**Stand-on floor scrubber that also drives itself**

**Who and why**
- Cleaning teams in shops, schools and warehouses. One person rides it along a route by day; it repeats the route alone at night.

**What it must do**
- Scrub with standard 510 mm disc pads and pick its water up, on straight runs and in turns.
- Carry 57 L of clean water, and hold what comes back from one fill.
- Run 2 h on a charge, at 24 V.
- Carry a 75 kg rider at 5 km/h, and climb short 8 % ramps with deck up and tank full.
- Driving alone, stop before people, shelves and stairs.

**Limits**
- Length 1,500 mm, height 1,600 mm.
- Pass a 1,000 mm doorway ready for work.
- Turn round in a 1.9 m aisle.
- Step up to the platform: 150 mm at most.
- 400 kg with batteries, without water and rider.

**Loads and surroundings**
- 300 N pulled rearward on the hand wheel; 1,000 N pushed against the bumper.
- Steering: 120 N m at its peak. Brush: 52 N m at its peak.
- Wet indoor floors, detergent, splashing to IPX4.
- A dead machine can be pushed away by hand.

**Volume and cost**
- 600 a year.
- Works cost up to €12,000, sensors and batteries included.
- Tooling up to €250,000 over five years.

**Who makes it**
- A sheet-metal and plastics shop.
- Its large moulds open in two halves only, and can't hold metal inserts.

**Service**
- Pads and squeegee change without tools.
- Batteries and electronics are reached from above.

The designer's answer:

**What the brief asks of the machine**

Full, it weighs 348 + 75 + 57 = 480 kg. An 8 % ramp with 2 % rolling drag needs 480 × 9.81 × 0.10 = 471 N. Tooling may cost 250,000 / (600 × 5) = €83 a machine, which rules out injection moulds for the body and its covers.

**1. Turning in the aisle: one steered drive wheel**

The front wheel both drives and steers, 914 mm ahead of the rear axle line. At 90° the machine turns about the middle of that line. The bumper's corner sweeps 1,184 mm and the squeegee's roller reaches 472 mm to the other side: 1.66 m.
- A linkage with 60° of lock puts the turning centre 528 mm out to the side, and the turn takes about 2.4 m.
- Two driven rear wheels turn as tightly, but need a second traction motor, gearbox, brake and controller, which would take room from the low platform or the side walls.

**2. Water beside the batteries**

Two hollow side walls are both body and clean-water tank. Four 6 V blocks stand between them. A separate 57 L tank, 600 mm wide and 550 mm high, would add about 185 mm of length: 1,555 mm, over the limit.

The blocks weigh 135 kg and stand 498 mm ahead of the rear axles, so they put 135 × 498 / 914 = 74 kg on the drive wheel. A rider at the mat's rear edge takes off only 15 kg.

The recovery tank closes the rear. At 85 A in work, 80 % of the rated 255 Ah would last 2.4 h; at this current the blocks may give less than their rating.

**3. A low step**

A through axle at wheel-centre height, 130 mm, would lift the floor past 150 mm. Stub axles welded to 6 mm S355 side plates leave the space free, and the mat's top lies at 121 mm. With 150 kg on a wheel, the axle's 24 mm root in the plate sees 1,470 N × 41 mm / 1,357 mm³ = 44 MPa from the weight; side forces in turns add to it.

**4. Drive and steering**

- *Traction.* The ramp needs 471 N × 0.11 m = 52 N m. The bought wheel drive gives 40 rated and 116 peak, so it climbs above its rating; how long it may do so must be taken from its maker's data. Its 8 N m brake holds 166 N m through 20.8:1. A lever latches it off for pushing. Left latched, it would rob every stop of the brake, so a switch beside it makes the safety controller open the contactors and keep them open.
- *Steering.* Even with half of the 480 kg on it, turning the 70 mm tyre on the spot takes roughly 0.8 × 2,350 N × 0.07 / 4 = 33 N m. The gearmotor gives 60 rated, 120 peak, through a 20-tooth pinion and a 96-tooth crown gear. At peak the teeth carry 120 / 0.12 = 1,000 N.
- *End stops.* The controller steers 90° each way. A steel stop meets the top plate at 95°, so the motor's cables can't wind up.
- *Hand wheel.* It turns a sensor. A shaft would have to cross the space above the batteries and would tie the hood down. The wheel's plate is screwed through the plastic head to two steel backers, which spread the rider's pull.

**5. A deck that finds the floor**

One 450 W gearmotor turns the pad at 157 rpm. With about 290 N on the pad, friction takes 290 × 0.4 × 0.17 = 20 N m, against 23 rated and 52 peak.

Parallel 245 mm arms lift the deck 60 mm and keep it level. Raised, about 35 kg asks for 343 N × 0.245 = 84 N m; the 1,500 N actuator gives 104 at its shortest lever, 69 mm. Its pin runs in a slot, so the lowered deck rests on the floor by its own weight.

**6. A squeegee that follows the turn**

The squeegee swings 30° each way round the brush. At the end of its swing the front blade still reaches 273 mm to the side; the pad's radius is 255. Four links let it ride on its own castors, so the deck's weight stays on the pad. The channel between the blades narrows from 56 mm at the suction port to about 12 mm at the tips.

**7. Seeing people and edges**

Safety scanners sit at both bumper corners, a navigation scanner in the upper slot, and a stereo camera in the head. Three drop sensors look through the lower slot and meet the floor 520 mm ahead of the drive tyre's contact. Driving alone is held to 1.06 m/s, with 360 mm allowed for stopping. Even with no reaction time, that takes 405 × 1.06² / (2 × 0.36) = 632 N of grip at the one braked tyre. Whether a wet floor gives it has to be worked out; if not, the speed must come down. The safety controller opens two contactors in series, and the brake falls.

**8. Large plastics and the tooling money**

Body, nose, hood, head and recovery tank are rotationally moulded HDPE. With two-part moulds the body has to be three pieces, which meet in its front corners. Inserts are screwed into blind moulded pockets, so they don't pierce the tank walls. Moulded seats stray by up to 2 mm, so the frame has 10 mm holes for their M6 screws.

**Making**
- Frame, arms and brackets: laser-cut steel, bent where needed, welded and powder coated; the stub axles are turned. A new shape costs no die.
- Crown gear and pinions: C45, hobbed on their finished bores.
- Squeegee body and console panel: laser-cut aluminium.
- Battery tray and deck housing: vacuum-formed HDPE, which needs draft and round corners.
- Wheel hubs, wheel covers and pad driver: injection mouldings, the pad driver being the largest at 502 mm. The glass-filled PBT hub doesn't swell on wet floors; whether its 0.09 mm press fit also keeps the bearings tight through moulding tolerance, creep and warmth has to be worked out.
- Mat, flaps and gaskets: cut on steel-rule dies. Blades: cut flat and bent to their arcs.
- Bought: wheel drive, slewing bearing, motors, actuator, blower, valves, sensors, controllers, charger and batteries.

**Cables and hoses**
- Leads to the platform run in clips under the top plate; those to the steering, deck and hood have loops.
- A stretch hose, 140 to 420 mm long, joins squeegee and recovery tank over spans of 165 to 330 mm.
- A 25 mm hose balances the two water walls.

**Assembly and service**
1. Weld and coat the frame.
2. Press two dowels into the loose slewing bearing, bolt it to the wheel drive and raise the group into the top plate.
3. Hang the deck and connect its actuator; add the pad driver.
4. Fit platform parts, side walls, water line and rear wheels.
5. Fit nose and front wall, then batteries and the bench-tested electronics tray.
6. Fit recovery tank, squeegee and hood.

For a battery change the blower comes off first, at three screws, since it stands over the tray and the rear blocks. Then the hood is propped, since nothing else holds it up once its gas springs are off. A steel prop lies along each side wall, on two screws 300 mm apart. The rear screw comes out, the prop swings up on the loosened front one, and the rear screw then locks it to the open hood's bracket. Only now do the blocks that hold the gas springs come off the side walls, at two screws each, since they stand over the tray's edges. Four more screws free the electronics tray. The pad driver twists off with its pad, and the squeegee comes away at two knobs. New blades need a hex key, since screws hold their straps.

**Check against the brief**

| Target | Verdict |
|---|---|
| Length, height | Met: about 1,370 and 1,443 mm |
| Doorway | Met: 853 mm with the roller furthest out |
| Aisle | Met: 1.66 m |
| Step | Met: 121 mm |
| Mass | To be weighed; specified at 348 kg |
| Pads | Met: 510 mm |
| Clean water | Met: 63 L under the filler |
| Dirty water | Missed: the level switch ends the run at 48 L |
| Pickup | To be tested up to about 44° of steering; missed in spin turns |
| 2 h run | To be tested: 2.4 h at the rated capacity, less if it falls at 85 A; 2 h needs 85 × 2 / 0.8 = 213 Ah at that current, to be checked on the blocks' discharge curve |
| 5 km/h | Missed by a hair: 2 turns/s × 0.691 m = 1.38 m/s, or 4.98 km/h, with nothing in hand; the wheel drive needs a faster motor or gear |
| Ramp | Torque met at 52 of 116 N m peak; climbing time above the rated 40 N m and wet grip to be tested |
| Steering and brush peaks | The drives give 120 and 52 N m; the parts that carry them are to be tested |
| Rider, hand wheel and bumper loads | To be tested |
| IPX4, detergent, repeating a route, stopping for people, shelves and stairs | To be tested, stopping once its grip is worked out |
| Pushing by hand | To be tested: a lever latches the brake off, but without power a lowered deck stays down and drags, and the drive wheel can't be steered; a way to lift the one and turn the other by hand must be designed |
| Service access | Met for pad and whole squeegee; single blades need a hex key. Batteries and electronics come out upward, but only with the blower and the gas springs off |
| Works cost, tooling | Neither costed; one drive wheel, rotational moulds, laser-cut steel and bought units serve them, but both must be added up before release |

**Trade-offs**
- The roller stands outside the bumper, so in a straight run the pad stays 470 − 305 = 165 mm from a wall on the right, or 92 mm if the wall pushes the squeegee round by its full 30°.
- The brush motor's four screws end flush with the deck plate, right against the plastic housing, with no length to spare. This one stays open: a screw slightly too long would press on the housing, which needs clearance holes there.

**To be done next**

The model below has neither of these changes yet, nor the faster wheel drive, the lifting and steering by hand and the housing's clearance holes named above; all hold up its release.
1. *Squeegee.* In a spin turn the squeegee's swing is at its end, and on the outer side the blade covers only about 230 mm of the pad's 255 when turning left, 200 mm when turning right, so some water stays behind, and people can slip on it. The squeegee must swing further than 30°; how far, with its tips clear of the wheel drive and its roller clear of the frame, has to be worked out.
2. *Dirty water.* The missing 9 L ask for a recovery tank 9,000,000 / (476 × 516) = 37 mm deeper. The platform moves back with it, and the length grows to about 1,407 mm. How the hood, its latch and the side walls follow has to be worked out.

design.py (build123d, millimetres) builds the pieces and their assembly, and ends with product, the parts list, where each made piece names the folder of its shop programs. Its other words: bodies: what moves as one, the first standing still; joins: how the copies of a body hold; joints: a tree, each at 0 in the pose drawn; stops: copies that meet at the end of a range; loops: pins that close a linkage; couples: gears, screws, belts and cables; rolls: how it runs on the floor; cables: drawn only; order: each copy with the way it comes from, and how far; show: about six seconds of the product at work; along: threaded on before the wire is fixed; carries: the load of its use; yearly: how many are made in a year; spec: the ratings, loads, sizes and flows of such a product; drives: what moves each axis; tools: tool points with their payload. Part 1 of 5:

FILE: design.py
"""Stand-on floor scrubber that also drives itself. x runs from the bumper to the rear, the rider's left is -y."""

import math
from functools import cache

from build123d import *


def sin(degrees):
    return math.sin(math.radians(degrees))


def cos(degrees):
    return math.cos(math.radians(degrees))


# ---------------------------------------------------------------- shaping tools
def side_plane(y=0):
    """Sketch plane of a side view: x to the rear, z up, facing the rider's left."""
    return Plane.XZ.offset(-y)


def rounded(corners, inset=0.0):
    """A face from corners (u, v) or (u, v, radius), drawn in by inset."""
    points, edges, ends = [Vector(c[0], c[1]) for c in corners], [], []
    for before, here, after, corner in zip(points[-1:] + points, points, points[1:] + points[:1], corners):
        a, b = (before - here).normalized(), (after - here).normalized()
        radius, half = corner[2] if len(corner) > 2 else 0, math.acos(a.dot(b)) / 2
        back = radius / math.tan(half)
        ends.append((here + a * back, here + (a + b).normalized() * (radius / math.sin(half) - radius), here + b * back, radius))
    for (start, middle, end, radius), following in zip(ends, ends[1:] + ends[:1]):
        if radius:
            edges.append(Edge.make_three_point_arc(start, middle, end))
        if (following[0] - end).length > 1e-6:
            edges.append(Edge.make_line(end, following[0]))
    rim = Wire(edges)
    face = Face(rim.offset_2d(-inset) if inset else rim)
    return face if face.normal_at().Z > 0 else -face


def both_sides(half):
    """Corners of an outline that is symmetric about its first axis."""
    return [*half, *((c[0], -c[1], *c[2:]) for c in half[::-1] if c[1])]


def prism(plane, face, start, end):
    """A face laid on a plane and drawn out between two heights above it."""
    return Solid.extrude((plane.offset(start) * face).face(), plane.z_dir * (end - start))


def skin(stations, ease, inset=0.0):
    """A smooth wall round the plan, open at the rear. Each station is a profile of (x, half width, z) from the
    bottom up, the first on the front centre line; ease is the run-out of each crease, 0 where the line is soft."""
    ring = [[Vector(x, -y, z) for x, y, z in s] for s in stations[:0:-1]] + [[Vector(*p) for p in s] for s in stations]
    ring = [[a * 2 - b for a, b in zip(ring[0], ring[1])], *ring, [a * 2 - b for a, b in zip(ring[-1], ring[-2])]]

    def profile(t):
        span = min(max(int(t), 0), len(ring) - 4)
        f = t - span
        weights = ((1 - f) ** 3 / 6, (3 * f**3 - 6 * f**2 + 4) / 6, (-3 * f**3 + 3 * f**2 + 3 * f + 1) / 6, f**3 / 6)
        keys = [sum((p * w for p, w in zip(row, weights)), Vector()) for row in zip(*ring[span : span + 4])]
        poles = [keys[0]]
        for a, b, ease_a, ease_b in zip(keys, keys[1:], ease, ease[1:]):
            length = (b - a).length
            reach = [e / math.hypot(length, 3 * e) for e in (ease_a, ease_b)]
            poles += [a + (b - a) * reach[0]] * bool(ease_a) + [b + (a - b) * reach[1]] * bool(ease_b) + [b]
        cuts = [a + (b - a) * f for a, b in zip(poles, poles[1:]) for f in (0.25, 0.75)]
        return [poles[0], (poles[0] + poles[1]) / 2, *cuts[2:-2], (poles[-2] + poles[-1]) / 2, poles[-1]] if inset else poles

    sections = []
    for step in range(3 * (len(ring) - 3) + 1):
        poles = profile(step / 3)
        if inset:
            along = [b - a for a, b in zip(poles, profile(step / 3 + 0.001))]
            runs = [b - a for a, b in zip(poles, poles[1:])]
            normals = [[run.cross(way).normalized() for run in (a, b)] for a, b, way in zip(runs[:1] + runs, runs + runs[-1:], along)]
            poles = [p - (a + b) * (inset / (1 + a.dot(b))) for p, (a, b) in zip(poles, normals)]
        sections.append(Wire([Edge.make_bspline(poles, [0, 0, *range(len(poles) - 1), len(poles) - 2, len(poles) - 2], 2)]))
    return Shell.make_loft(sections).face()


def inside(block, wall, point):
    """What lies of a block within a skin: the part that holds the point."""
    return next(part for part in block.split(wall, Keep.ALL) if part.is_inside(point))


def flowing(face):
    """The same outline with its arcs as free curves, which meet a skin cleanly."""
    return Face(Wire([e.transform_geometry(Matrix()) if e.geom_type == GeomType.CIRCLE else e for e in face.edges()]))


def softened(solid, radius, where=lambda edge: True):
    """A moulding with its sharp edges rounded."""
    sides = {}
    for face in solid.faces():
        for edge in face.edges():
            sides.setdefault(edge, []).append(face)
    sharp = [e for e, f in sides.items() if len(f) == 2 and where(e) and f[0].normal_at(e @ 0.5).get_angle(f[1].normal_at(e @ 0.5)) > 52]
    return solid.fillet(radius, sharp)


def cushion(x0, x1, y0, y1, z0, z1, radius, grow=0.0):
    """A block with all its edges rounded, grown all round."""
    block = Solid.make_box(x1 - x0 + 2 * grow, y1 - y0 + 2 * grow, z1 - z0 + 2 * grow, Plane((x0 - grow, y0 - grow, z0 - grow)))
    return block.fillet(radius + grow, block.edges())


def dish(plane, corners, depth, radius, grow=0.0):
    """A recess of that outline and depth under a plane, with its floor rounded, grown all round."""
    block = prism(plane, rounded(corners, -grow), -depth - grow, 80)
    return block.fillet(radius + grow, block.faces().sort_by(Axis(plane.origin, plane.z_dir))[0].edges())


# ---------------------------------------------------------------- places and features
UP, DOWN, FORE, AFT, LEFT, RIGHT = (0, 0, 1), (0, 0, -1), (-1, 0, 0), (1, 0, 0), (0, -1, 0), (0, 1, 0)
HERE, SIDES, CUT = Location(), (-1, 1), Mode.SUBTRACT
CLEAR = {4: 4.5, 5: 5.5, 6: 6.6, 8: 9}  # clearance holes; a tapped hole is drawn at its thread's size
PIPE_D, PLUG_D = 21, 13  # G1/2 and G1/4
PITCH = {5: 0.8, 6: 1, 8: 1.25, 12: 1.75, PIPE_D: 1.814, PLUG_D: 1.337, 22: 1.5, 36: 1.5}
CLINCH_D, PILOT_D = 6.4, 3.8  # holes for an M5 clinch nut and a 4.8 tapping screw


def facing(point, way, across=None):
    """A place whose Z points that way. A screw's place is under its head, with Z toward the driver."""
    return Location(Plane(point, x_dir=across, z_dir=way))


def circle_of(place, radius, angles):
    return [place * Rot(0, 0, a) * Pos(radius, 0) for a in angles]


def raised(places, height):
    return [place * Pos(0, 0, height) for place in places]


def oblong(u0, u1, v0, v1, radius=0):
    return rounded([(u0, v0, radius), (u1, v0, radius), (u1, v1, radius), (u0, v1, radius)])


def disc(d, u=0, v=0):
    return Face(Wire.make_circle(d / 2, Plane((u, v, 0))))


def hexagon(across_flats):
    return rounded([(across_flats / 2 / cos(30) * cos(a), across_flats / 2 / cos(30) * sin(a)) for a in range(0, 360, 60)])


def sector(inner, outer, start, end):
    """A piece of a ring between two angles."""
    at = lambda r, a: Vector(r * cos(a), r * sin(a))
    arcs = [Edge.make_three_point_arc(at(r, start), at(r, (start + end) / 2), at(r, end)) for r in (inner, outer)]
    return Face(Wire([*arcs, *(Edge.make_line(at(inner, a), at(outer, a)) for a in (start, end))]))


def link(length, root, tip):
    """The outline of a lever along the first axis, from the radii of its two eyes."""
    lean = math.degrees(math.asin((root - tip) / length))
    a, b = ([Vector(u + r * sin(lean), s * r * cos(lean)) for s in SIDES] for u, r in ((0, root), (length, tip)))
    return Face(Wire([Edge.make_three_point_arc(a[0], (-root, 0), a[1]), Edge.make_line(a[1], b[1]),
                      Edge.make_three_point_arc(b[1], (length + tip, 0), b[0]), Edge.make_line(b[0], a[0])]))


def folded(line, thickness, radius):
    """The section of a bent sheet from its middle line and its inside radius; a corner may give a radius of its own."""
    points = [Vector(c[0], c[1]) for c in line]
    ways = [(b - a).normalized() for a, b in zip(points, points[1:])]
    sides = {side: [] for side in SIDES}
    for corner, point, a, b in zip(line, points, ways[:1] + ways, ways + ways[-1:]):
        turn, inner = a.cross(b).Z, corner[2] if len(corner) > 2 else radius
        for side in SIDES:
            edge = point + Vector(-a.Y - b.Y, a.X + b.X) * (side * thickness / 2 / (1 + a.dot(b)))
            sides[side].append((edge.X, edge.Y, inner + thickness * (side * turn < 0) if abs(turn) > 1e-6 else 0))
    return rounded(sides[-1] + sides[1][::-1])


def slab(plane, outline, start, end, mode=Mode.ADD, taper=0):
    """Extrudes an outline between two heights above a plane."""
    plane = Plane(plane) if isinstance(plane, Location) else plane
    extrude((plane.offset(start) * outline).face(), abs(end - start), dir=plane.z_dir * math.copysign(1, end - start), mode=mode, taper=taper)


def block(x, y, z, radius=0, mode=Mode.ADD):
    slab(Plane.XY, oblong(*x, *y, radius), *z, mode)


def rod(d, start, end, at=HERE, mode=Mode.ADD):
    with Locations(*raised(at if isinstance(at, list) else [at], (start + end) / 2)):
        Cylinder(d / 2, abs(end - start), mode=mode)


def bore(places, d, start=-30, end=30):
    rod(d, start, end, places, CUT)


def turned(corners, at=HERE, mode=Mode.ADD):
    """Revolves a half section of (radius, height) about a place's Z."""
    revolve((at * Plane.XZ.location * rounded(corners)).face(), Axis(at.position, Plane(at).z_dir), mode=mode)


def opened(windows, holes):
    """Cuts a moulding's routed windows (plane, outline, depth) and drilled holes (place, diameter, depth)."""
    tools = [prism(plane, outline, -depth, 0) for plane, outline, depth in windows]
    tools += [prism(Plane(place), disc(d), -depth, 0.5) for place, d, depth, *_ in holes]
    add(tools, mode=CUT)


def for_fittings(seats, d):
    return [(seat, d, 9) for seat in seats]


# ---------------------------------------------------------------- standard parts
# The inserts are screwed into blind moulded pockets, so no wall is pierced. The rotational moulds here can't hold inserts to mould them in
INSERT_D, INSERT_LENGTH, INSERT_PITCH, POCKET_D, POCKET_DEPTH, POCKET_BOSS = 12, 12, 2.5, 10, 15, 22.5
BUSH_BORE, BUSH_D, BUSH_FLANGE = 10, 12, 1
DOWEL_D, DOWEL_L = 10, 20
SHOULDER_SCREWS = {10: (8, 13, 16, 7), 8: (6, 11, 13, 5.5)}  # ISO 7379: thread, its length, head diameter and height
BEARING_BORE, BEARING_D, BEARING_W = 20, 47, 14  # 6204


def shank(d, length):
    return [(0, -length), (d / 2 - 0.6, -length), (d / 2, 0.6 - length), (d / 2, 0)]


@cache
def make_cap_screw(d, length):
    head = {6: 10, 8: 13}[d]
    with BuildPart() as screw:
        turned([*shank(d, length), (head / 2, 0), (head / 2, 0.9 * d), (head / 2 - 0.1 * d, d), (0, d)])
        slab(Plane.XY, hexagon({6: 5, 8: 6}[d]), d / 2, d, CUT)
    return screw.part


@cache
def make_button_screw(d, length):
    head, key = {3: (5.7, 2), 4: (7.6, 2.5), 5: (9.5, 3), 6: (10.5, 4)}[d]
    with BuildPart() as screw:
        turned([*shank(d, length), (head / 2, 0), (head / 2, 0.2 * d, 0.15 * d), (0.38 * d, 0.55 * d), (0, 0.55 * d)])
        slab(Plane.XY, hexagon(key), 0.2 * d, d, CUT)
    return screw.part


@cache
def make_tapping_screw(d, length):
    head, height = 1.9 * d, 0.83 * d
    with BuildPart() as screw:
        turned([(0, -length), (0.1 * d, -length), (d / 2, 0.8 * d - length), (d / 2, 0), (head / 2, 0), (head / 2, height, 0.4 * d), (0, height)])
        for turn in (0, 90):
            slab(Rot(0, 0, turn), oblong(-d / 2, d / 2, -d / 10, d / 10), height / 2, height, CUT)
    return screw.part


@cache
def make_shoulder_screw(d, length):
    thread, reach, head, height = SHOULDER_SCREWS[d]
    with BuildPart() as screw:
        turned([*shank(thread, reach), (d / 2, 0), (d / 2, length), (head / 2, length), (head / 2, length + height, 0.6), (0, length + height)])
        slab(Plane.XY, hexagon(d / 2), length + 0.4 * height, length + height, CUT)
    return screw.part


@cache
def make_washer(hole, d, thickness):
    with BuildPart() as washer:
        rod(d, 0, thickness)
        bore(HERE, hole, 0, thickness)
    return washer.part


@cache
def make_lock_nut(d):
    flats, body, height = {8: (13, 6.8, 9.2), 12: (18, 10.8, 14.4)}[d]
    with BuildPart() as nut:
        slab(Plane.XY, hexagon(flats), 0, body)
        turned([(0, body), (0.47 * flats, body), (0.4 * flats, height), (0, height)])
        bore(HERE, d)
    return nut.part


@cache
def make_jam_nut(d, flats, height):
    with BuildPart() as nut:
        slab(Plane.XY, hexagon(flats), 0, height)
        bore(HERE, d)
    return nut.part


@cache
def make_clinch_nut():
    with BuildPart() as nut:
        turned([(2.5, -0.9), (CLINCH_D / 2, -0.9), (CLINCH_D / 2, 0), (4.35, 0), (4.35, 2), (2.5, 2)])
    return nut.part


@cache
def pocket_form(wall=0):
    """The mould's pin for an insert's pocket; with a wall, the boss that the melt lays over it."""
    r, end = POCKET_D / 2 + wall, -POCKET_DEPTH - wall
    mouth = [(r, -wall - 2), (POCKET_BOSS / 2, 0.5 - wall), (0, 0.5 - wall)] if wall else [(r, 0), (0, 0)]
    return Solid.revolve((Plane.XZ * rounded([(0, end), (r, end, r - 1), *mouth])).face(), 360, Axis.Z)


@cache
def make_insert():
    with BuildPart() as insert:
        r = INSERT_D / 2
        turned([(0, -INSERT_LENGTH), (r - 1.5, -INSERT_LENGTH), (r, 1.5 - INSERT_LENGTH), (r, 0), (0, 0)])
        bore(HERE, 6)
    return insert.part


@cache
def make_dowel():
    with BuildPart() as dowel:
        r = DOWEL_D / 2
        turned([(0, 0), (r - 1, 0), (r, 1), (r, DOWEL_L - 1), (r - 1, DOWEL_L), (0, DOWEL_L)])
    return dowel.part


@cache
def make_grommet(hole, wall):
    with BuildPart() as grommet:
        r = hole / 2
        turned([(r - 3, -wall - 2), (r + 0.5, -wall - 2), (r + 1.5, -wall), (r, -wall), (r, 0), (r + 3, 0), (r + 3, 2, 1), (r - 3, 2)])
    return grommet.part


@cache
def make_cable_lug(hole, d, thickness, barrel, reach):
    """A ring with its crimp barrel along X."""
    with BuildPart() as lug:
        slab(Plane.XY, link(reach - 10, d / 2, barrel / 2), 0, thickness)
        rod(barrel, d / 2 + 2, reach, facing((0, 0, barrel / 2 + 0.2), AFT))
        bore(HERE, hole)
    return lug.part


@cache
def make_bush():
    with BuildPart() as bush:
        turned([(BUSH_BORE / 2 + 0.03, -6), *shank(BUSH_D, 6)[1:], (9, 0), (9, BUSH_FLANGE), (BUSH_BORE / 2 + 0.03, BUSH_FLANGE)])
    return bush.part


@cache
def make_bearing_ring(outer):
    with BuildPart() as ring:
        inner, rim = (28.8, BEARING_D) if outer else (BEARING_BORE, 28.6)
        turned([(inner / 2, 0, 0.3), (rim / 2, 0, 0.3), (rim / 2, BEARING_W, 0.3), (inner / 2, BEARING_W, 0.3)])
    return ring.part


@cache
def make_star_knob(d, length):
    with BuildPart() as knob:
        turned([*shank(d, length), (0.9 * d, 0), (d, 1.6 * d), (2.5 * d, 1.9 * d, 2), (2.5 * d, 3.2 * d, 3), (0, 3.2 * d)])
        bore(circle_of(HERE, 2.9 * d, range(0, 360, 60)), 1.7 * d, 0, 4 * d)
    return knob.part


def barbs(hose, foot):
    return [(hose / 2 - 1, foot), *((hose / 2 + out, z) for z in (16, 24, 32) for out in (-1, 0)), (hose / 2 - 1, 40), (0, 40)]


@cache
def make_hose_tail(thread, hose, reach):
    """Threaded hose tail with a hexagon."""
    with BuildPart() as tail:
        turned([*shank(thread, reach), (thread / 2 + 1, 0), (thread / 2 + 1, 8), *barbs(hose, 8)])
        slab(Plane.XY, hexagon(thread + 5), 0, 8)
        bore(HERE, hose - 6, -reach, 40)
    return tail.part


@cache
def make_tank_tail(hose):
    """Hose tail with a pilot and a flange, which is spin-welded to a tank."""
    with BuildPart() as tail:
        turned([*shank(hose, 6), (hose / 2 + 6.5, 0), (hose / 2 + 6.5, 4), *barbs(hose, 4)])
        bore(HERE, hose - 6, -6, 40)
    return tail.part


# ---------------------------------------------------------------- body, the solution tank
TANK_WALL, COVER_WALL = 6, 5
FRAME_TOP, BAY_FRONT, BAY_HALF, WING_HALF = 350, 208, 200, 248
REAR_X, REAR_R, REAR_Y, REAR_W, ARCH_R = 1152, 130, 285, 60, 144
# The body is three mouldings that meet in its front corners, since a mould here has two halves only
MITRE = Plane((54, 242, 560), z_dir=(1, 1, -0.44))
FILLET_INSIDE, ROOM_CORNERS = 1.6, [(66, 237, 569), (102, 202, 569), (257, 202, 352), (925, 202, 352), (925, 202, 1003)]
SEAM_FRONT, SEAM_GAP = 812, 5
SEAM = [(262, SEAM_FRONT, 420), (739, 1060, 700), (1230, 927)]
BODY_PROFILE = [(-40, 567), (-40, SEAM_FRONT), *SEAM, (1420, 927), (1420, 78), (REAR_X + ARCH_R, 78, 14),
                (REAR_X + ARCH_R, REAR_R + ARCH_R, ARCH_R), (1066, REAR_R + ARCH_R, ARCH_R), (1000, 160, 12), (846, 292, 20), (520, 217, 500), (255, 217, 14), (255, 370, 100), (246, 415, 100), (238, 567, 68)]
# Rows: foot, skirt top, belt foot, belt middle, shoulder edge, shoulder root, crease root, crease edge, flank, seam, roll, run-out
BODY_EASE = (0, 14, 14, 0, 12, 12, 14, 14, 0, 14, 14, 0)


def body_station(x, skirt, belt, belt_z, shoulder_z, waist, crease, crease_z, flank, seam, seam_z):
    """A section of the side wall at x: half widths of skirt, belt, waist, crease (root, edge), flank and seam, with their heights."""
    return [(x, skirt - 22, 30), (x, skirt, belt_z - 18), (x, belt, belt_z), (x, belt + 3, (belt_z + shoulder_z) / 2), (x, belt - 4, shoulder_z),
            (x, waist, shoulder_z + 28), (x, crease[0], crease_z - 22), (x, crease[1], crease_z), (x, flank, (crease_z + seam_z) / 2),
            (x, seam, seam_z - 7), (x, seam - 17, seam_z + 9), (x, seam - 30, seam_z + 50)]


def body_front(foot, flank, seam, roll):
    """A section of the front wall from (x, half width) at its foot, middle and seam, and the way in which its top rolls in."""
    x, y = foot
    low = [(x + d * roll[0], y - d * roll[1], z) for d, z in ((20, 30), (0, 204), (-10, 222), (-12, 300), (-8, 385), (8, 413), (16, 534), (0, 556))]
    return [*low, (*flank, 690), (*seam, SEAM_FRONT - 7), (seam[0] + 22 * roll[0], seam[1] - 17 * roll[1], SEAM_FRONT + 9),
            (seam[0] + 60 * roll[0], seam[1] - 30 * roll[1], SEAM_FRONT + 50)]


def body_rear(back, inward, across=None):
    """A section round the rear corner: so far ahead of the rear face, and so far in from the side or at one half width."""
    rows = [(1330, 292, 30), (1352, 312, 342), (1356, 340, 360), (1358, 343, 470), (1330, 338, 582), (1308, 310, 608), (1278, 309, 650), (1268, 309, 676),
            (1228, 306, 800), (1192, 294, 934), (1176, 282, 954), (1160, 278, 993)]
    return [(x - back, across or y - inward, z + (back * 0.27 if z > 900 else 0)) for x, y, z in rows]


BODY_STATIONS = [
    body_front((-3, 0), (38, 0), (95, 0), (1, 0)),
    body_front((5, 110), (47, 105), (106, 100), (1, 0)),
    body_front((36, 212), (84, 204), (152, 194), (0.95, 0.3)),
    body_front((52, 247), (104, 243), (178, 229), (0.7, 0.7)),
    body_front((95, 254), (144, 251), (220, 238), (0.3, 0.95)),
    body_front((190, 267), (215, 262), (270, 244), (0, 1))[:9] + [(270, 244, 818), (270, 227, 834), (270, 214, 875)],
    body_station(320, 288, 307, 222, 389, 281, (265, 282), 560, 274, 252, 842),
    body_station(430, 299, 320, 221, 409, 292, (282, 295), 576, 289, 268, 899),
    body_station(560, 311, 333, 232, 452, 303, (298, 305), 606, 303, 284, 967),
    body_station(700, 319, 342, 268, 504, 310, (310, 311), 660, 311, 294, 1009),
    body_station(850, 323, 347, 309, 547, 314, (314, 314), 690, 314, 298, 1018),
    body_station(1000, 324, 348, 345, 574, 316, (315, 315), 700, 313, 299, 994),
    body_rear(130, -5), body_rear(50, 0), body_rear(6, 8), body_rear(0, 0, 266), body_rear(3, 0, 250), body_rear(32, 0, 240), body_rear(70, 0, 232)]
TANK_FRONT = 935
FILLER_X, FILLER_Z, FILLER_Y, FILLER_D = 1037, 692, -292, 80
FILLER_RECESS = [(955, 780, 85), (1118, 780, 80), (1118, 612, 70), (880, 612, 42)]
BAY_RECESS = (400, 890, 244, 400, 690)  # from, to, half width, bottom, top; it stiffens the wall, and leaves 63 L under the filler for the rated 57
LABEL_RECESS = [(880, 912, 22), (1124, 912, 22), (1124, 812, 22), (880, 812, 22)]


@cache
def tub(inset=0.0):
    """Both walls and the front of the body as one solid, or the room inside them."""
    block = prism(side_plane(), flowing(rounded(BODY_PROFILE, inset)), -400, 400)
    block -= Solid.make_box(1400, 2 * BAY_HALF - 40, 1200, Plane((BAY_FRONT + 100, 20 - BAY_HALF, 0)))
    block -= cushion(-100, 1500, -WING_HALF, WING_HALF, -50, FRAME_TOP, 8, inset)
    block -= cushion(TANK_FRONT - 8, 1500, -WING_HALF - 1, WING_HALF + 1, -60, 1200, 8, inset)
    return inside(block.solid(), skin(BODY_STATIONS, BODY_EASE, inset), (100, 0, 650))


@cache
def flank(side, grow=0.0):
    """The space that a side wall takes, behind the mitre at its front corner, grown all round."""
    block = Solid.make_box(2000, 400, 1400, Plane((-300, BAY_HALF - grow, -100))).split(MITRE.offset(-grow))
    block = block.fillet(9 + grow, [e for e in block.edges() if abs(e.center().Y - BAY_HALF + grow) < 0.1 and abs(e.center().Z - 600) < 1 and e.center().X < 600])
    return block if side > 0 else mirror(block, Plane.XZ)


@cache
def wall_blank(side, inset=0.0):
    """A side wall as moulded (side 1 is the right one), or the room in it, where the melt gathers in the corners."""
    label = dish(side_plane(-322), LABEL_RECESS, 19, 10, inset)
    wall = tub(inset) & flank(side, -inset)
    wall -= label if side < 0 else mirror(label, Plane.XZ)
    front, rear, half, bottom, top = BAY_RECESS
    wall -= cushion(front, rear, -half, half, bottom, top, 14, inset)
    if side < 0:
        wall -= dish(side_plane(FILLER_Y - 30), FILLER_RECESS, 30, 18, inset)
    return gathered(wall.solid(), side) if inset else softened(wall.solid(), TANK_WALL, off_butt)


def gathered(room, side):
    """The melt gathers along a room's sharp edges, and most in its corners."""
    room, cuts = softened(room, FILLET_INSIDE), []
    for x, y, z in ROOM_CORNERS:
        corner = Vector(x, side * y, z)
        way = room.closest_points(corner)[0] - corner
        cuts.append(Solid.make_cylinder(12, way.length + 1.2, Plane(corner, z_dir=way)))
    return (room - cuts).solid()


def off_butt(edge):
    """Whether an edge lies away from where the walls meet."""
    return (edge @ 0.5).X > BAY_FRONT + 1 or flank(1 if (edge @ 0.5).Y > 0 else -1).shell().distance_to(edge @ 0.5) > 0.1


@cache
def front_wall_blank(inset=0.0):
    return (tub(inset).split(Plane.YZ.offset(BAY_FRONT - inset), Keep.BOTTOM) - flank(1, inset) - flank(-1, inset)).solid()


# ---------------------------------------------------------------- hood and light band
CONSOLE_SLOPE, COLUMN_RISE = 24, 39
CONSOLE = Plane((1121, 0, 1051), x_dir=(0, 1, 0), z_dir=(sin(CONSOLE_SLOPE), 0, cos(CONSOLE_SLOPE)))  # its second axis points up the slope
COLUMN = Plane((755, 0, 1244), x_dir=(0, 1, 0), z_dir=(cos(COLUMN_RISE), 0, sin(COLUMN_RISE)))


def on_side(plane, up, out=0):
    """A point of the side view, so far up a sloping plane and out from it."""
    point = plane.from_local_coords((0, up, out))
    return point.X, point.Z


BAND_TOP, HOOD_REAR = 914, 1176
SEAT = [on_side(COLUMN, -19), (686, 1190, 20), (604, 1198, 60), (498, 1133, 600), (404, 1054)]
BAND_EDGE = [(60, BAND_TOP), (262, BAND_TOP, 190), (358, 971, 22), (423, 901)]
HOOD_PROFILE = [(60, BAND_TOP), (258, BAND_TOP, 186), (358, 975, 24), (426, 903), (739, 1060 + SEAM_GAP + 1, 705), (HOOD_REAR, 947), (HOOD_REAR, 1000, 24),
                (*on_side(CONSOLE, -22), 30), (*on_side(CONSOLE, 340), 50), *SEAT[:-1], (*SEAT[-1], 4), (60, 925)]
BAND_PROFILE = [(60, SEAM_FRONT + SEAM_GAP), (261, SEAM_FRONT + SEAM_GAP, 415), *BAND_EDGE[::-1]]
# Rows: run-out, lip, flange top, scoop floor, scoop back, ledge foot, ledge top, roll, run-out
HOOD_STATIONS = [
    [(68, 0, 760), (103, 0, 818), (120, 0, 846), (135, 0, 868), (184, 0, 948), (288, 0, 1030), (420, 0, 1120), (540, 0, 1200), (700, 0, 1300)],
    [(80, 100, 760), (115, 100, 818), (132, 99, 846), (147, 98, 868), (196, 94, 948), (300, 88, 1030), (426, 80, 1120), (544, 78, 1200), (702, 75, 1300)],
    [(124, 196, 760), (160, 191, 818), (178, 189, 846), (193, 187, 868), (241, 179, 948), (338, 165, 1030), (448, 152, 1120), (556, 148, 1200), (706, 140, 1300)],
    [(150, 234, 760), (187, 227, 818), (206, 225, 846), (222, 223, 868), (272, 216, 948), (368, 203, 1030), (472, 190, 1120), (574, 186, 1200), (712, 172, 1300)],
    [(196, 246, 760), (230, 238, 818), (247, 236, 846), (261, 234, 868), (308, 228, 948), (398, 217, 1030), (498, 206, 1120), (592, 202, 1200), (718, 185, 1300)],
    [(310, 262, 780), (330, 253, 848), (340, 250, 874), (350, 247, 896), (392, 240, 965), (455, 229, 1045), (535, 217, 1128), (612, 209, 1200), (724, 189, 1300)],
    [(470, 283, 860), (480, 275, 930), (484, 272, 954), (489, 268, 976), (510, 259, 1022), (545, 246, 1080), (588, 231, 1142), (636, 216, 1200), (730, 192, 1300)],
    [(640, 298, 930), (636, 290, 996), (635, 287, 1020), (635, 282, 1040), (636, 272, 1072), (640, 257, 1112), (648, 240, 1156), (660, 222, 1200), (736, 194, 1300)],
    [(750, 302, 950), (742, 296, 1014), (737, 293, 1038), (731, 286, 1056), (720, 274, 1084), (706, 259, 1120), (692, 242, 1158), (680, 224, 1200), (742, 195, 1300)],
    [(780, 302, 950), (772, 297, 1016), (766, 293, 1040), (758, 283, 1057), (747, 272, 1084), (733, 257, 1120), (719, 240, 1158), (706, 222, 1200), (750, 195, 1300)],
    [(810, 302, 950), (800, 297, 1017), (796, 293, 1042), (780, 250, 1056), (768, 232, 1090), (758, 218, 1126), (748, 210, 1164), (742, 203, 1204), (770, 186, 1300)],
    [(870, 303, 950), (866, 298, 1016), (864, 293, 1041), (850, 236, 1052), (846, 205, 1085), (852, 212, 1128), (858, 226, 1156), (860, 212, 1186), (866, 170, 1240)],
    [(960, 304, 935), (960, 299, 1002), (960, 294, 1027), (955, 236, 1036), (955, 196, 1056), (962, 228, 1088), (968, 242, 1108), (972, 222, 1134), (980, 178, 1180)],
    [(1050, 302, 915), (1050, 297, 980), (1050, 292, 1005), (1048, 250, 1012), (1048, 212, 1028), (1052, 240, 1050), (1056, 252, 1068), (1058, 228, 1096), (1064, 182, 1140)],
    [(1115, 300, 900), (1112, 295, 962), (1110, 290, 987), (1106, 268, 997), (1104, 262, 1012), (1102, 259, 1028), (1100, 252, 1048), (1096, 228, 1078), (1096, 182, 1122)],
    [(1172, 298, 885), (1168, 293, 947), (1164, 288, 972), (1158, 266, 984), (1152, 258, 998), (1146, 253, 1012), (1138, 244, 1030), (1128, 220, 1060), (1122, 176, 1106)],
    [(1205, 270, 880), (1200, 265, 942), (1196, 260, 967), (1190, 240, 980), (1184, 232, 994), (1178, 227, 1008), (1170, 218, 1026), (1160, 196, 1056), (1154, 156, 1100)],
    [(1260, 210, 870), (1256, 205, 932), (1252, 200, 957), (1248, 182, 970), (1244, 174, 984), (1240, 169, 998), (1234, 160, 1016), (1228, 140, 1046), (1222, 104, 1090)]]


@cache
def hood_skin(inset=0.0):
    return skin(HOOD_STATIONS, [0] * 9, inset)


@cache
def hood_blank(inset=0.0):
    # The rear face is straight in plan, so that the mould's halves draw sideways out of the scoops
    return softened(inside(prism(side_plane(), rounded(HOOD_PROFILE, inset), -350, 350), hood_skin(inset), (700, 0, 1100)), 10 - inset)


@cache
def light_band_blank(inset=0.0):
    band = inside(prism(side_plane(), rounded(BAND_PROFILE, inset), -350, 350), hood_skin(inset), (280, 0, 870))
    return softened(band, 1.2 if inset else 3)


# ---------------------------------------------------------------- sensor head
FACE_LEAN = 6
FACE = Plane((398, 0, 1132), x_dir=(0, -1, 0), z_dir=(-cos(FACE_LEAN), 0, -sin(FACE_LEAN)))
HEAD_PROFILE = [on_side(FACE, -140), (*on_side(FACE, 52), 28), (530, 1272, 700), (*on_side(COLUMN, 126), 30), on_side(COLUMN, -300)]


@cache
def head_blank(inset=0.0):
    shell = prism(side_plane(), rounded(HEAD_PROFILE, inset), -300, 300)
    for side in (1, -1):
        shell = shell.split(Plane((400, side * 182, 1100), z_dir=(-0.1, side, 0.2)).offset(-inset), Keep.BOTTOM)
    shell = shell.fillet(22 - inset, [e for e in shell.edges() if abs(e.center().Y) > 100 and e.bounding_box().max.Z > 1150])
    head = (shell & prism(side_plane(), rounded([(900, 1319), *SEAT[:-1], (*SEAT[-1], 4), (60, 925), (60, 1400), (900, 1400)], inset), -300, 300)).solid()
    return softened(head, FILLET_INSIDE if inset else 4)


# ---------------------------------------------------------------- nose with its two bumper tiers
BUMPER_FOOT, UPPER_SLOT, LOWER_SLOT = 63, (296, 357), (128, 182)
NOSE_PROFILE = [(-40, BUMPER_FOOT), (-40, 559), (233, 559, 62), (241, 414, 100), (251, 369, 100), (251, BUMPER_FOOT)]
# Rows: run-out, bumper foot, bumper middle, tier top, ledge, apron foot, apron top, brow root, brow, run-out
NOSE_EASE = (0, 14, 0, 12, 14, 14, 12, 12, 0, 0)


def nose_station(bumper, apron, brow, inward):
    """A section from (x, half width) of the bumpers, the apron and the ported brow, and the way that points inward."""
    at = lambda place, d, z: (place[0] + d * inward[0], place[1] - d * inward[1], z)
    return [at(bumper, 26, 46), at(bumper, 0, 70), at(bumper, 0, 160), at(bumper, 2, 272), at(bumper, 22, 299), at(apron, 0, 326),
            at(apron, 4, 394), at(brow, -7, 416), at(brow, 2, 490), at(brow, 22, 600)]


NOSE_STATIONS = [
    nose_station((-9, 0), (-8, 0), (12, 0), (1, 0)),
    nose_station((-6, 150), (-3, 115), (20, 110), (1, 0)),
    nose_station((4, 288), (16, 218), (38, 200), (0.95, 0.3)),
    nose_station((13, 335), (28, 256), (52, 232), (0.75, 0.65)),
    nose_station((76, 372), (76, 270), (94, 241), (0.45, 0.9)),
    nose_station((120, 381), (135, 279), (146, 250), (0.1, 1)),
    nose_station((200, 381), (200, 290), (200, 260), (0, 1)),
    nose_station((244, 380), (244, 296), (244, 268), (0, 1)),
    nose_station((268, 335), (280, 300), (280, 274), (0, 1)),
    nose_station((290, 310), (320, 304), (320, 280), (0, 1))]
NOSE_BAY_X, NOSE_BAY_HALF, BADGE_Z = 92, 196, 466
UPRIGHT_HALF = NOSE_BAY_HALF - 2  # the nose floats on sleeves, with room for its shrinkage


@cache
def nose_skin(inset=0.0):
    return skin(NOSE_STATIONS, NOSE_EASE, inset)


@cache
def nose_blank(inset=0.0):
    block = prism(side_plane(), rounded(NOSE_PROFILE, inset), -420, 420)
    block -= prism(Plane.XY, rounded(both_sides([(NOSE_BAY_X, NOSE_BAY_HALF, 40), (400, NOSE_BAY_HALF)]), -inset), 0, 600)
    block -= cushion(-100, 400, -500, 235, *UPPER_SLOT, 8, inset)
    floor, roof = LOWER_SLOT
    slot = [(500, floor), (-500, floor), (-500, roof + 16), (-250, roof + 16, 60), (-200, roof + 40, 60), (40, roof + 40, 300), (280, roof, 300), (500, roof)]
    block -= dish(Plane((0, 0, 0), x_dir=(0, -1, 0), z_dir=(-1, 0, 0)), slot, 190, 8, inset)
    for y0, y1, top in ((-500, -300, roof - 1), (300, 500, roof + 15)):
        block -= cushion(100, 400, y0, y1, floor + 1, top, 8, inset)
    block -= dish(Plane((0, 0, BADGE_Z), x_dir=(0, -1, 0), z_dir=(-1, 0, 0.14)), [(42 * a, 42 * b, 42) for a, b in ((1, 1), (-1, 1), (-1, -1), (1, -1))], 17, 2, inset)
    return softened(inside(block.solid(), nose_skin(inset), (60, 0, 480)), 8 - inset)


# ---------------------------------------------------------------- layout under the covers
FRONT_X, FRONT_R = 238, 110  # steering axis and drive tyre
FRONT = Pos(FRONT_X, 0)
DECK = Pos(640, 50)
PLATE, FRAME_HALF, SIDE_T, TOE_X, FLOOR_Z, FLOOR_T, FRAME_FOOT, FRAME_REAR = 8, 238, 6, 1070, 112, 6, 62, 1352
FRAME_UNDER, FRAME_FRONT, FRAME_CORNER, GUARD_T, TOE_FOOT, SIDE_FOOT = FRAME_TOP - PLATE, 104, 34, 2, 86, 262
MODULE, CROWN_TEETH, PINION_TEETH, BACKLASH = 2.5, 96, 20, 0.2
SLEW_BOLTS = circle_of(FRONT * Pos(0, 0, FRAME_TOP), 105, range(30, 390, 60))
SLEW_DOWELS = circle_of(FRONT * Pos(0, 0, FRAME_TOP), 105, (0, 180))  # the seats of the pinions' units are milled from the first one's hole
DOWEL_HOLE = DOWEL_D + 0.1  # both dowels are tight in the slewing ring, and slip into the top plate
DOWEL_SLOT = SlotOverall(DOWEL_HOLE + 2, DOWEL_HOLE).face()  # the second dowel's; it points at the first
# The controller steers 90 each way. Beyond that, the stop on the inner ring meets a tongue of the top plate
STEER_LOCK, STOP_ARC, STOP_T, FORK_HOLE_D = 95, (48, 132), 12, 182
PINIONS = circle_of(FRONT * Pos(0, 0, FRAME_TOP), MODULE * (CROWN_TEETH + PINION_TEETH) / 2, (60, -60))  # motor, sensor
PINION_BOLTS, PINION_SPIGOT = circle_of(HERE, 44, range(45, 360, 90)), 58  # motor and sensor lift out with their pinions on
GEAR_SKIRT, GEAR_ROOM = [(256, UPRIGHT_HALF - SIDE_T - GUARD_T / 2), (343, UPRIGHT_HALF - SIDE_T - GUARD_T / 2), (343, 80), (364, 22)], 60
GEAR_COVER_SEATS = [facing((x, s * y, FRAME_UNDER), DOWN) for x, y in ((150, 130), (262, 160)) for s in SIDES]
ARM_LENGTH, ARM_DROOP, LIFT, ARM_PIVOTS = 245, 10, 14, [(400, 222), (385, 302)]  # lower, upper
DECK_PIVOTS = [(x + ARM_LENGTH * cos(ARM_DROOP), z - ARM_LENGTH * sin(ARM_DROOP)) for x, z in ARM_PIVOTS]
BAR_D, BAR_HALF, PIVOT_PLAY = 25, 148, 0.5
HANGER_Y = BAR_HALF + PIVOT_PLAY + BUSH_FLANGE
LEVER_LENGTH, LEVER_RISE, ACTUATOR_Y, ACTUATOR_LENGTH = 80, 60, -100, 200
LEVER_TIP = Vector(ARM_PIVOTS[0][0] + LEVER_LENGTH * cos(LEVER_RISE), ACTUATOR_Y, ARM_PIVOTS[0][1] + LEVER_LENGTH * sin(LEVER_RISE))
ACTUATOR_EYE = LEVER_TIP + Vector(ACTUATOR_LENGTH, 0, 0)
LEDGE_SEATS = {s: [facing((x, s * 222, FRAME_TOP), DOWN) for x in (300, 410, 900)] for s in SIDES}  # a driver passes the deck ahead of it and behind
TANK_SEATS = [facing((x, s * 180, FRAME_TOP), DOWN) for x in (970, 1040) for s in SIDES]
TANK_SCREW_HOLE = 10  # under heavy washers: the tanks' inserts stray and grow by 2 mm
SUCTION, SUCTION_D = Pos(1005, 76, FRAME_TOP), 40
# The low points of the side walls that the outlet can't empty: ahead of and behind each wheel, and the right front
DRAIN_SEATS = {s: [facing((x, s * (WING_HALF + 1), z), (0, -s, 0)) for x, z in ((996, 185), (1314, 95))] + [facing((330, 268, 217), DOWN)] * (s > 0) for s in SIDES}
TIE_RODS = [Pos(x, 0, FRAME_TOP) for x in (430, 878)]
CABLE_HOLES, CABLE_HOLE_D = [Pos(364, y, FRAME_TOP) for y in (180, -180)], 30
TOE_HOLE, TOE_HOLE_D = facing((TOE_X, 120, 128), AFT), 22  # the foot switches' leads
EXHAUST, EXHAUST_D = Pos(958, -110, FRAME_TOP), 50
CLIP_SEATS, CLIP_EYE = [facing((x, -196, FRAME_UNDER), DOWN, AFT) for x in (480, 680, 930)], Pos(0, 16, 10)
FRAME_EARTH = Pos(368, 80, FRAME_TOP) * Rot(0, 0, -90)
BALANCE_D = 25
BALANCE_SEATS = [facing((985, s * (WING_HALF + 1), 245), (0, -s, 0)) for s in SIDES]
PLUG_SEATS = [facing((x, -FRAME_HALF - SIDE_T, z), LEFT, AFT) for x, z in ((880, 230), (904, 212))]
NOSE_SCREWS = [(205, 479), (155, 380)]  # x and z, reached through the recesses in the nose's sides
TIER_SCREWS = [(156, 255), (156, 95)]
# Three drop sensors look forward and down through the lower slot, and meet the floor 520 ahead of the drive tyre.
# From 1.06 m/s, the most without a rider, the machine stops within 360
DROP_DIP, DROP_FOOT = 27, 4
DROP_BEAM = Pos(0, 1, 16) * Rot(DROP_DIP, 0, 0)
DROP_SEATS = [facing((FRAME_FRONT, y, 188), FORE, LEFT) for y in (-125, 0, 125)]
DROP_SCREWS = [Pos(s * 22, 0, DROP_FOOT) for s in SIDES]
DROP_NUTS = [seat * at for seat in DROP_SEATS for at in raised(DROP_SCREWS, -DROP_FOOT - GUARD_T)]
HOSE_COVER_SEATS = [facing((TOE_X, y, 305), AFT) for y in (-205, 0, 205)]
FLAP_Y, FLAP_PITCH, FLAP_Z = 152, 110, 96
FLAP_SEATS = [facing((TOE_X, s * FLAP_Y + k * FLAP_PITCH / 2, FLAP_Z), AFT) for s in SIDES for k in SIDES]
CHAIN_SEAT = facing((FRAME_REAR, 0, 74), AFT, RIGHT)
MAT_SEATS = [Pos(x, s * 215, FLOOR_Z) for x in (1095, 1312) for s in SIDES]
PEDAL = Pos(1140, 120, FLOOR_Z)
PEDAL_SCREWS = [Pos(0, s * 66) for s in SIDES]
WHEELS = [facing((REAR_X, s * REAR_Y, REAR_R), (0, s, 0), FORE) for s in SIDES]


# ---------------------------------------------------------------- welded frame
def make_top_plate():
    with BuildPart() as plate:
        slab(Plane.XY, rounded(both_sides([(FRAME_FRONT, UPRIGHT_HALF - SIDE_T, FRAME_CORNER), (258, UPRIGHT_HALF - SIDE_T, 10), (258, FRAME_HALF, 4), (TOE_X, FRAME_HALF)])), FRAME_UNDER, FRAME_TOP)
        bore(FRONT, FORK_HOLE_D, FRAME_UNDER, FRAME_TOP)
        slab(FRONT, sector(82, FORK_HOLE_D / 2 + 1, STOP_ARC[1] + STEER_LOCK, STOP_ARC[0] + 360 - STEER_LOCK), FRAME_UNDER, FRAME_TOP)
        bore(SLEW_BOLTS, CLEAR[8])
        bore(SLEW_DOWELS[0], DOWEL_HOLE)
        slab(SLEW_DOWELS[1], DOWEL_SLOT, -PLATE, 0, CUT)
        bore(PINIONS, PINION_SPIGOT)
        bore([*(at * bolt for at in PINIONS for bolt in PINION_BOLTS), *GEAR_COVER_SEATS], 6)
        bore([*CLIP_SEATS, FRAME_EARTH], 5)
        bore([*LEDGE_SEATS[-1], *LEDGE_SEATS[1], *TANK_SEATS], TANK_SCREW_HOLE)
        bore(TIE_RODS, 8)
        bore(CABLE_HOLES, CABLE_HOLE_D)
        bore(EXHAUST, EXHAUST_D)
        bore(SUCTION, 70)
    return plate.part


@cache
def make_side_plate():
    with BuildPart() as plate:
        top = FRAME_TOP - 4
        slab(side_plane(), rounded([(264, top, 4), (1075, top, 40), (FRAME_REAR, 273, 6), (FRAME_REAR, FRAME_FOOT, 6), (1190, FRAME_FOOT, 40), (1090, TOE_FOOT, 40), (1020, TOE_FOOT, 10),
                                    (1020, 195, 20), (880, 200, 20), (850, SIDE_FOOT, 30), (264, SIDE_FOOT, 20)]), -SIDE_T / 2, SIDE_T / 2)
        access = [facing(at, LEFT) for at in ((ARM_PIVOTS[1][0], 0, ARM_PIVOTS[1][1]), LEVER_TIP, ACTUATOR_EYE)]
        for places, d in ((access, 24), (BALANCE_SEATS[:1], BALANCE_D + 19), (WHEELS[:1], AXLE_SPIGOT + 0.2), (PLUG_SEATS, 5), (DRAIN_SEATS[1][1:2], 22)):
            bore(places, d, -300, 300)
    return plate.part


def make_toe_plate():
    with BuildPart() as plate:
        plane = Plane.YZ.offset(TOE_X)
        slab(plane, oblong(-FRAME_HALF, FRAME_HALF, TOE_FOOT, FRAME_UNDER), -FLOOR_T, 0)
        slab(plane, oblong(-200, 200, 208, 290, 6), -FLOOR_T, 0, CUT)
        bore(TOE_HOLE, TOE_HOLE_D)
        bore([*FLAP_SEATS, *HOSE_COVER_SEATS], 6)
    return plate.part


def make_hose_cover():
    """It comes off to reach the suction and balance hoses."""
    with BuildPart() as cover:
        slab(Plane.YZ.offset(TOE_X), oblong(-226, 226, 232, 318, 6), 0, GUARD_T)
        bore(HOSE_COVER_SEATS, CLEAR[6])
    return cover.part


def make_platform():
    with BuildPart() as floor:
        line = [(TOE_X, FLOOR_Z - FLOOR_T / 2), (FRAME_REAR - FLOOR_T / 2, FLOOR_Z - FLOOR_T / 2), (FRAME_REAR - FLOOR_T / 2, FRAME_FOOT)]
        slab(side_plane(), folded(line, FLOOR_T, FLOOR_T), -FRAME_HALF, FRAME_HALF)
        bore([*MAT_SEATS, CHAIN_SEAT], 6, -10, 1)
        bore([PEDAL * screw for screw in PEDAL_SCREWS], 5)
    return floor.part


@cache
def make_rear_post():
    with BuildPart() as post:
        slab(Plane.XY, rounded([(0, 0), (30, 0), (30, 158, 10), (0, 158)]), -FLOOR_T / 2, FLOOR_T / 2)
    return post.part


@cache
def make_nose_upright():
    with BuildPart() as upright:
        slab(side_plane(), rounded([(140, 78, 8), (176, 78, 8), (228, 300, 40), (228, 500, 10), (140, 500, 10)]), -SIDE_T / 2, SIDE_T / 2)
        bore([facing((x, 0, z), LEFT) for x, z in NOSE_SCREWS], 6)
        bore([facing((x, 0, z), LEFT) for x, z in TIER_SCREWS], SLEEVE_D + 0.4)
    return upright.part

def make_wheel_guard():
    """Closes the bumper's slots off from the steered wheel and its gears."""
    with BuildPart() as guard:
        front, (back, side) = FRAME_FRONT + GUARD_T / 2, GEAR_SKIRT[0]
        slab(Plane.XY, folded([(back, -side), (front, -side), (front, side), (back, side)], GUARD_T, FRAME_CORNER - GUARD_T), 116, FRAME_UNDER)
        bore([facing((x, 0, z), LEFT) for x, z in TIER_SCREWS], 20, -200, 200)
        bore(DROP_NUTS, CLINCH_D, -1, 3)
    return guard.part


def make_gear_skirt():
    """With the wheel guard and the cover, it boxes the steering gears in."""
    with BuildPart() as skirt:
        slab(Plane.XY, folded(both_sides(GEAR_SKIRT), GUARD_T, GUARD_T), FRAME_UNDER - GEAR_ROOM, FRAME_UNDER)
    return skirt.part


def make_gear_cover():
    with BuildPart() as cover:
        top, side = FRAME_UNDER - GEAR_ROOM, GEAR_SKIRT[0][1] - 3
        corners = [(FRAME_FRONT + 4, side, FRAME_CORNER), *((x + GUARD_T / 2, min(y, side), 6) for x, y in GEAR_SKIRT[1:])]
        slab(Plane.XY, rounded(both_sides(corners)), top - GUARD_T, top)
        bore(FRONT, FORK_FLANGE_D + 6, 0, top)
        bore(GEAR_COVER_SEATS, CLEAR[6], 0, 2 * GEAR_ROOM)
    return cover.part


@cache
def make_cable_clip():
    with BuildPart() as clip:
        eye = CLIP_EYE * facing((0, 0, 0), AFT)
        block((-6, 6), (-7, CLIP_EYE.position.Y), (0, 3), 1)
        rod(19, -6, 6, eye)
        bore(eye, 14)
        bore(HERE, CLEAR[5])
    return clip.part


@cache
def make_arm_hanger():
    with BuildPart() as hanger:
        slab(side_plane(), rounded([(360, FRAME_UNDER), (426, FRAME_UNDER), (422, 198, 20), (378, 198, 20), (360, 300, 40)]), -PLATE / 2, PLATE / 2)
        bore([facing((x, 0, z), LEFT) for x, z in ARM_PIVOTS], BUSH_D)
    return hanger.part


def make_actuator_lug():
    with BuildPart() as lug:
        drop = FRAME_UNDER - ACTUATOR_EYE.Z
        slab(side_plane(), rounded([(-18, drop), (-15, -15, 14), (15, -15, 14), (45, drop)]), -PLATE / 2, PLATE / 2)
        bore(facing((0, 0, 0), LEFT), 10.2)
    return lug.part


AXLE_SPIGOT, HUB_WEB, AXLE_THREAD = 24, 3, 22
AXLE_ROOT, HUB_HALF = FRAME_HALF + SIDE_T - REAR_Y, BEARING_W + HUB_WEB / 2


@cache
def make_stub_axle():
    """Drawn about the wheel's middle plane."""
    with BuildPart() as axle:
        inner, end, journal = AXLE_ROOT - SIDE_T, HUB_HALF - 0.4, BEARING_BORE / 2
        turned([(0, inner), (AXLE_SPIGOT / 2 - 0.6, inner), (AXLE_SPIGOT / 2, inner + 0.6), (AXLE_SPIGOT / 2, AXLE_ROOT), (19, AXLE_ROOT), (19, AXLE_ROOT + 12),
                (13.5, AXLE_ROOT + 19), (13.5, -HUB_HALF), (journal, -HUB_HALF), (journal, end - 0.8), (journal - 0.8, end), (0, end)])
        bore(HERE, 8, end - AXLE_THREAD, end)
    return axle.part


# ---------------------------------------------------------------- rear wheels
RIM_R, RIM_HALF, COVER_SEAT, COVER_T = 108, 28, 24, 2.5
HUB_SEAT = BEARING_D - 0.09
COVER_SCREWS = circle_of(Pos(0, 0, COVER_SEAT), 95, (0, 120, 240))
RIM = [(RIM_R - 0.5, -RIM_HALF), (RIM_R, 0), (RIM_R - 0.5, RIM_HALF)]


def rib(start, end, thickness, z0, z1, at=HERE):
    """A drafted rib along a place's X."""
    taper = abs(z1 - z0) * sin(0.8)
    slab(at * Plane.YZ.location, rounded([(-thickness / 2, z0), (thickness / 2, z0), (thickness / 2 - taper, z1), (taper - thickness / 2, z1)]), start, end)


def boss(places, z0, z1, d, pilot):
    """Drafted screw bosses, cored down to the wall."""
    for at in places:
        foot = Pos(at.position.X, at.position.Y)
        turned([(0, z0), (d / 2 + (z1 - z0) * sin(0.8), z0), (d / 2, z1), (0, z1)], foot)
        turned([(0, z0 + 2), (pilot / 2 - 0.1, z0 + 2), (pilot / 2 + 0.1, z1), (0, z1)], foot, CUT)


@cache
def make_wheel_hub():
    with BuildPart() as hub:
        seat, web = HUB_SEAT / 2, HUB_WEB / 2
        half = [(20.5, web), (seat, web), (seat, HUB_HALF - 0.5), (seat + 0.5, HUB_HALF), (26.5, HUB_HALF), (26.7, web), (RIM_R - 3.5, web), (RIM_R - 3.1, RIM_HALF)]
        turned([*half, *RIM[::-1], *((r, -z) for r, z in half[::-1])])
        for angle in range(20, 380, 40):
            for side in SIDES:
                rib(25.5, RIM_R - 2.5, 2.4, side * web, side * (HUB_HALF - 1), Rot(0, 0, angle))
        boss(COVER_SCREWS, web, COVER_SEAT, 7, 2.8)
    return hub.part


@cache
def make_wheel_tread():
    with BuildPart() as tread:
        half = REAR_W / 2
        turned([*RIM, (RIM_R + 3, half), (REAR_R, half, 7), (REAR_R, -half, 7), (RIM_R + 3, -half)])
    return tread.part


@cache
def cover_form(radius=RIM_R - 5):
    """The wheel cover's face, as a solid under it: a ring, three spokes and a dome."""
    top = COVER_SEAT + COVER_T
    with BuildPart() as hollows:
        turned([(36, top + 1), (43, top - 7, 3), (74, top - 7, 3), (78, top - 4, 2), (83, top - 4, 2), (88, top + 1)])
        for angle in (0, 120, 240):
            slab(Rot(0, 0, angle) * Plane.YZ.location, rounded([(-25, top - 8), (25, top - 8), (15, top + 2), (-15, top + 2)]), 20, 100, CUT)
    with BuildPart() as form:
        turned([(0, 0), (radius, 0), (radius, top), (36, top), (29, top + 7, 8), (0, top + 8)])
        add(hollows.part, mode=CUT)
    return form.part


@cache
def make_wheel_cover():
    face, back = cover_form(), Pos(0, 0, -COVER_T) * cover_form(RIM_R)
    with BuildPart() as cover:
        add(face)
        add(back, mode=CUT)
        bore(COVER_SCREWS, 4)
    return cover.part


@cache
def make_bearing_spacer():
    with BuildPart() as spacer:
        rod(28, -HUB_WEB / 2, HUB_WEB / 2)
        bore(HERE, BEARING_BORE + 0.3)
    return spacer.part


# ---------------------------------------------------------------- platform fittings
SWITCH_T, MAT_T, FLAP_T = 3, 6, 4
SLEEVE_D, SLEEVE_L, SHORT_SLEEVE_L = 10, 8, 3.5  # screws that pass through rubber tighten on a sleeve
MAT = (TOE_X + 3, 1335, 3 - FRAME_HALF, FRAME_HALF - 3)
PEDAL_ROOM = (TOE_X - 10, 1200, 42, 198)
PEDAL_HINGE, PEDAL_TRAVEL = (46, 0, 13), 4


def make_presence_switch():
    with BuildPart() as switch:
        slab(Plane.XY, oblong(*MAT, 8), FLOOR_Z, FLOOR_Z + SWITCH_T)
        slab(Plane.XY, oblong(*PEDAL_ROOM, 8), FLOOR_Z, 130, CUT)
        bore(MAT_SEATS, SLEEVE_D + 0.4)
    return switch.part


def make_mat():
    grid = [Pos(x + 11 * (k % 2), y, FLOOR_Z) for k, y in enumerate(range(-190, 191, 20)) for x in range(1090, 1312, 22)]
    with BuildPart() as mat:
        slab(Plane.XY, oblong(*MAT, 8), FLOOR_Z + SWITCH_T, FLOOR_Z + SWITCH_T + MAT_T)
        slab(Plane.XY, oblong(*PEDAL_ROOM, 8), FLOOR_Z, 130, CUT)
        bore(MAT_SEATS, SLEEVE_D + 0.4)
        bore([at for at in grid if at.position.X > PEDAL_ROOM[1] + 12 or at.position.Y < PEDAL_ROOM[2] - 12], 11)
    return mat.part


def make_pedal_base():
    with BuildPart() as base:
        block((-50, 54), (-54, 54), (0, 13 - 94 * math.tan(math.radians(PEDAL_TRAVEL))), 8)
        block((-10, 10), (-74, 74), (0, 4), 6)
        block((39, 53), (-30, 30), (0, 13))
        rod(12, -30, 30, facing(PEDAL_HINGE, RIGHT))
        rod(5, -45, 45, facing(PEDAL_HINGE, RIGHT))
        bore(PEDAL_SCREWS, CLEAR[5])
    return base.part


def make_pedal():
    with BuildPart() as pedal:
        block((-48, 52), (-56, 56), (13, 20), 14)
        rod(12, -46, 46, facing(PEDAL_HINGE, RIGHT))
        for y in range(-44, 45, 11):
            block((-40, 34), (y - 3, y + 3), (20, 23), 2)
        block((37, 60), (-30.2, 30.2), (0, 30), mode=CUT)
        bore(facing(PEDAL_HINGE, RIGHT), 5.1, -45.2, 45.2)
    return pedal.part


@cache
def make_flap():
    with BuildPart() as flap:
        block((-79, 79), (44 - FLAP_Z, 9.5), (0, FLAP_T), 4)
        bore([Pos(k * FLAP_PITCH / 2, 0) for k in SIDES], SLEEVE_D + 0.4)
    return flap.part


def make_static_chain():
    with BuildPart() as chain:
        for k in range(4):
            at = Pos(0, -5.8 - 18.3 * k, 1.5) * Rot(0, 90 * (k % 2), 0)
            sweep(at * Plane((5, 0, 0), z_dir=RIGHT).location * disc(3), at * oblong(-5, 5, -10.5, 10.5, 4.9).outer_wire())
    return chain.part


# ---------------------------------------------------------------- steered drive wheel, after catalogue units
CROWN_Z, CROWN_T, SLEW_BORE, SLEW_T, PINION_Z, PINION_T, PINION_BORE, PINION_KEY = 296, 15, 115, 26, 293, 20, 16, 5
DRIVE_BOLTS = circle_of(Pos(0, 0, CROWN_Z + CROWN_T + SLEW_T), 73, range(0, 360, 60))
STOP_BOLTS, RING_BOLTS = DRIVE_BOLTS[1:3], DRIVE_BOLTS[:1] + DRIVE_BOLTS[3:]
AXLE = facing((0, 0, FRONT_R), RIGHT)
SPIGOT_PLAY, SPIGOT_TOP = 0.06, CROWN_Z + CROWN_T + 8  # the gearbox's spigot centres both the crown gear and the inner ring
BRAKE_PIN = facing((48, 0, 514), RIGHT)  # with its lever, the brake passes through the slewing ring
KEY_PLAY, FLANGE_T, FORK_FLANGE_D, SHAFT_END = 0.06, 9, 176, PINION_Z + 0.5 - FRAME_TOP


def make_drive_gearbox():
    spigot = (SLEW_BORE - SPIGOT_PLAY) / 2
    with BuildPart() as gearbox:
        slab(Plane.YZ, rounded([(40, FRONT_R), (92, FRONT_R), (92, 252, 24), (52, 284), (-52, 284), (-52, 232, 14), (40, 232, 8)]), -46, 46)
        turned([(0, -28), (15, -28), (15, 40), (72, 40), (72, 94, 6), (40, 96), (36, 102), (0, 102)], AXLE)
        rod(FORK_FLANGE_D, CROWN_Z - 15, CROWN_Z)
        turned([(0, CROWN_Z), (spigot, CROWN_Z), (spigot, SPIGOT_TOP - 1), (spigot - 1, SPIGOT_TOP), (0, SPIGOT_TOP)])
        bore(DRIVE_BOLTS, 8, -60, 0)
    return gearbox.part


def make_traction_motor():
    with BuildPart() as motor:
        turned([(0, SPIGOT_TOP), (55, SPIGOT_TOP), (55, 452), (53, 454), (55, 456), (55, 490, 6), (0, 490)])
    return motor.part


def make_traction_brake():
    with BuildPart() as brake:
        turned([(0, 490), (47, 490), (47, 498), (36, 498), (36, 504), (40, 504), (40, 528, 3), (0, 528)])
        for side in SIDES:
            block((37, 55), sorted((side * 3.1, side * 9)), (506, 522))
        rod(6, -4, 4, BRAKE_PIN)
    return brake.part


def make_brake_lever():
    """Pulled aft under the open hood, it latches the brake off, so that a dead machine can be pushed."""
    with BuildPart() as lever:
        arm = Pos(BRAKE_PIN.position) * Rot(0, -90, 0)
        slab(arm * Plane.XZ.location, link(70, 6.5, 5), -3, 3)
        rod(14, 56, 80, arm * facing((0, 0, 0), AFT))
        bore(BRAKE_PIN, 6.1)
    return lever.part


def make_release_switch():
    """The brake lever rests against it, and leaves it when it is latched."""
    with BuildPart() as switch:
        block((30, 41), (-6, 6), (528, 544), 1)
    return switch.part


def make_traction_encoder():
    with BuildPart() as encoder:
        turned([(0, 528), (28, 528), (28, 550, 4), (0, 550)])
    return encoder.part


def make_drive_hub():
    with BuildPart() as hub:
        turned([(15.05, 39.5), (30, 39.5), (30, 33), (88, 33), (88, -33), (78, -33), (72, -20), (40, -20), (34, -34), (0, -34), (0, -28.2), (15.05, -28.2)], AXLE)
    return hub.part


def make_drive_tyre():
    with BuildPart() as tyre:
        turned([(88, -35), (FRONT_R, -35, 9), (FRONT_R, 35, 9), (88, 35)], AXLE)
    return tyre.part


def make_slewing_outer():
    with BuildPart() as ring:
        low, race = FRAME_UNDER - SLEW_T, FRAME_UNDER - SLEW_T / 2 - 2.5
        turned([(90.2, low), (114, low), (115, low + 1), (115, FRAME_UNDER), (90.2, FRAME_UNDER), (90.2, race + 5.7), (95.9, race), (90.2, race - 5.7)])
        bore([FRONT.inverse() * bolt for bolt in SLEW_BOLTS], 8, -40, 0)
        bore([FRONT.inverse() * dowel for dowel in SLEW_DOWELS], DOWEL_D, -DOWEL_L - 2, 0)
    return ring.part
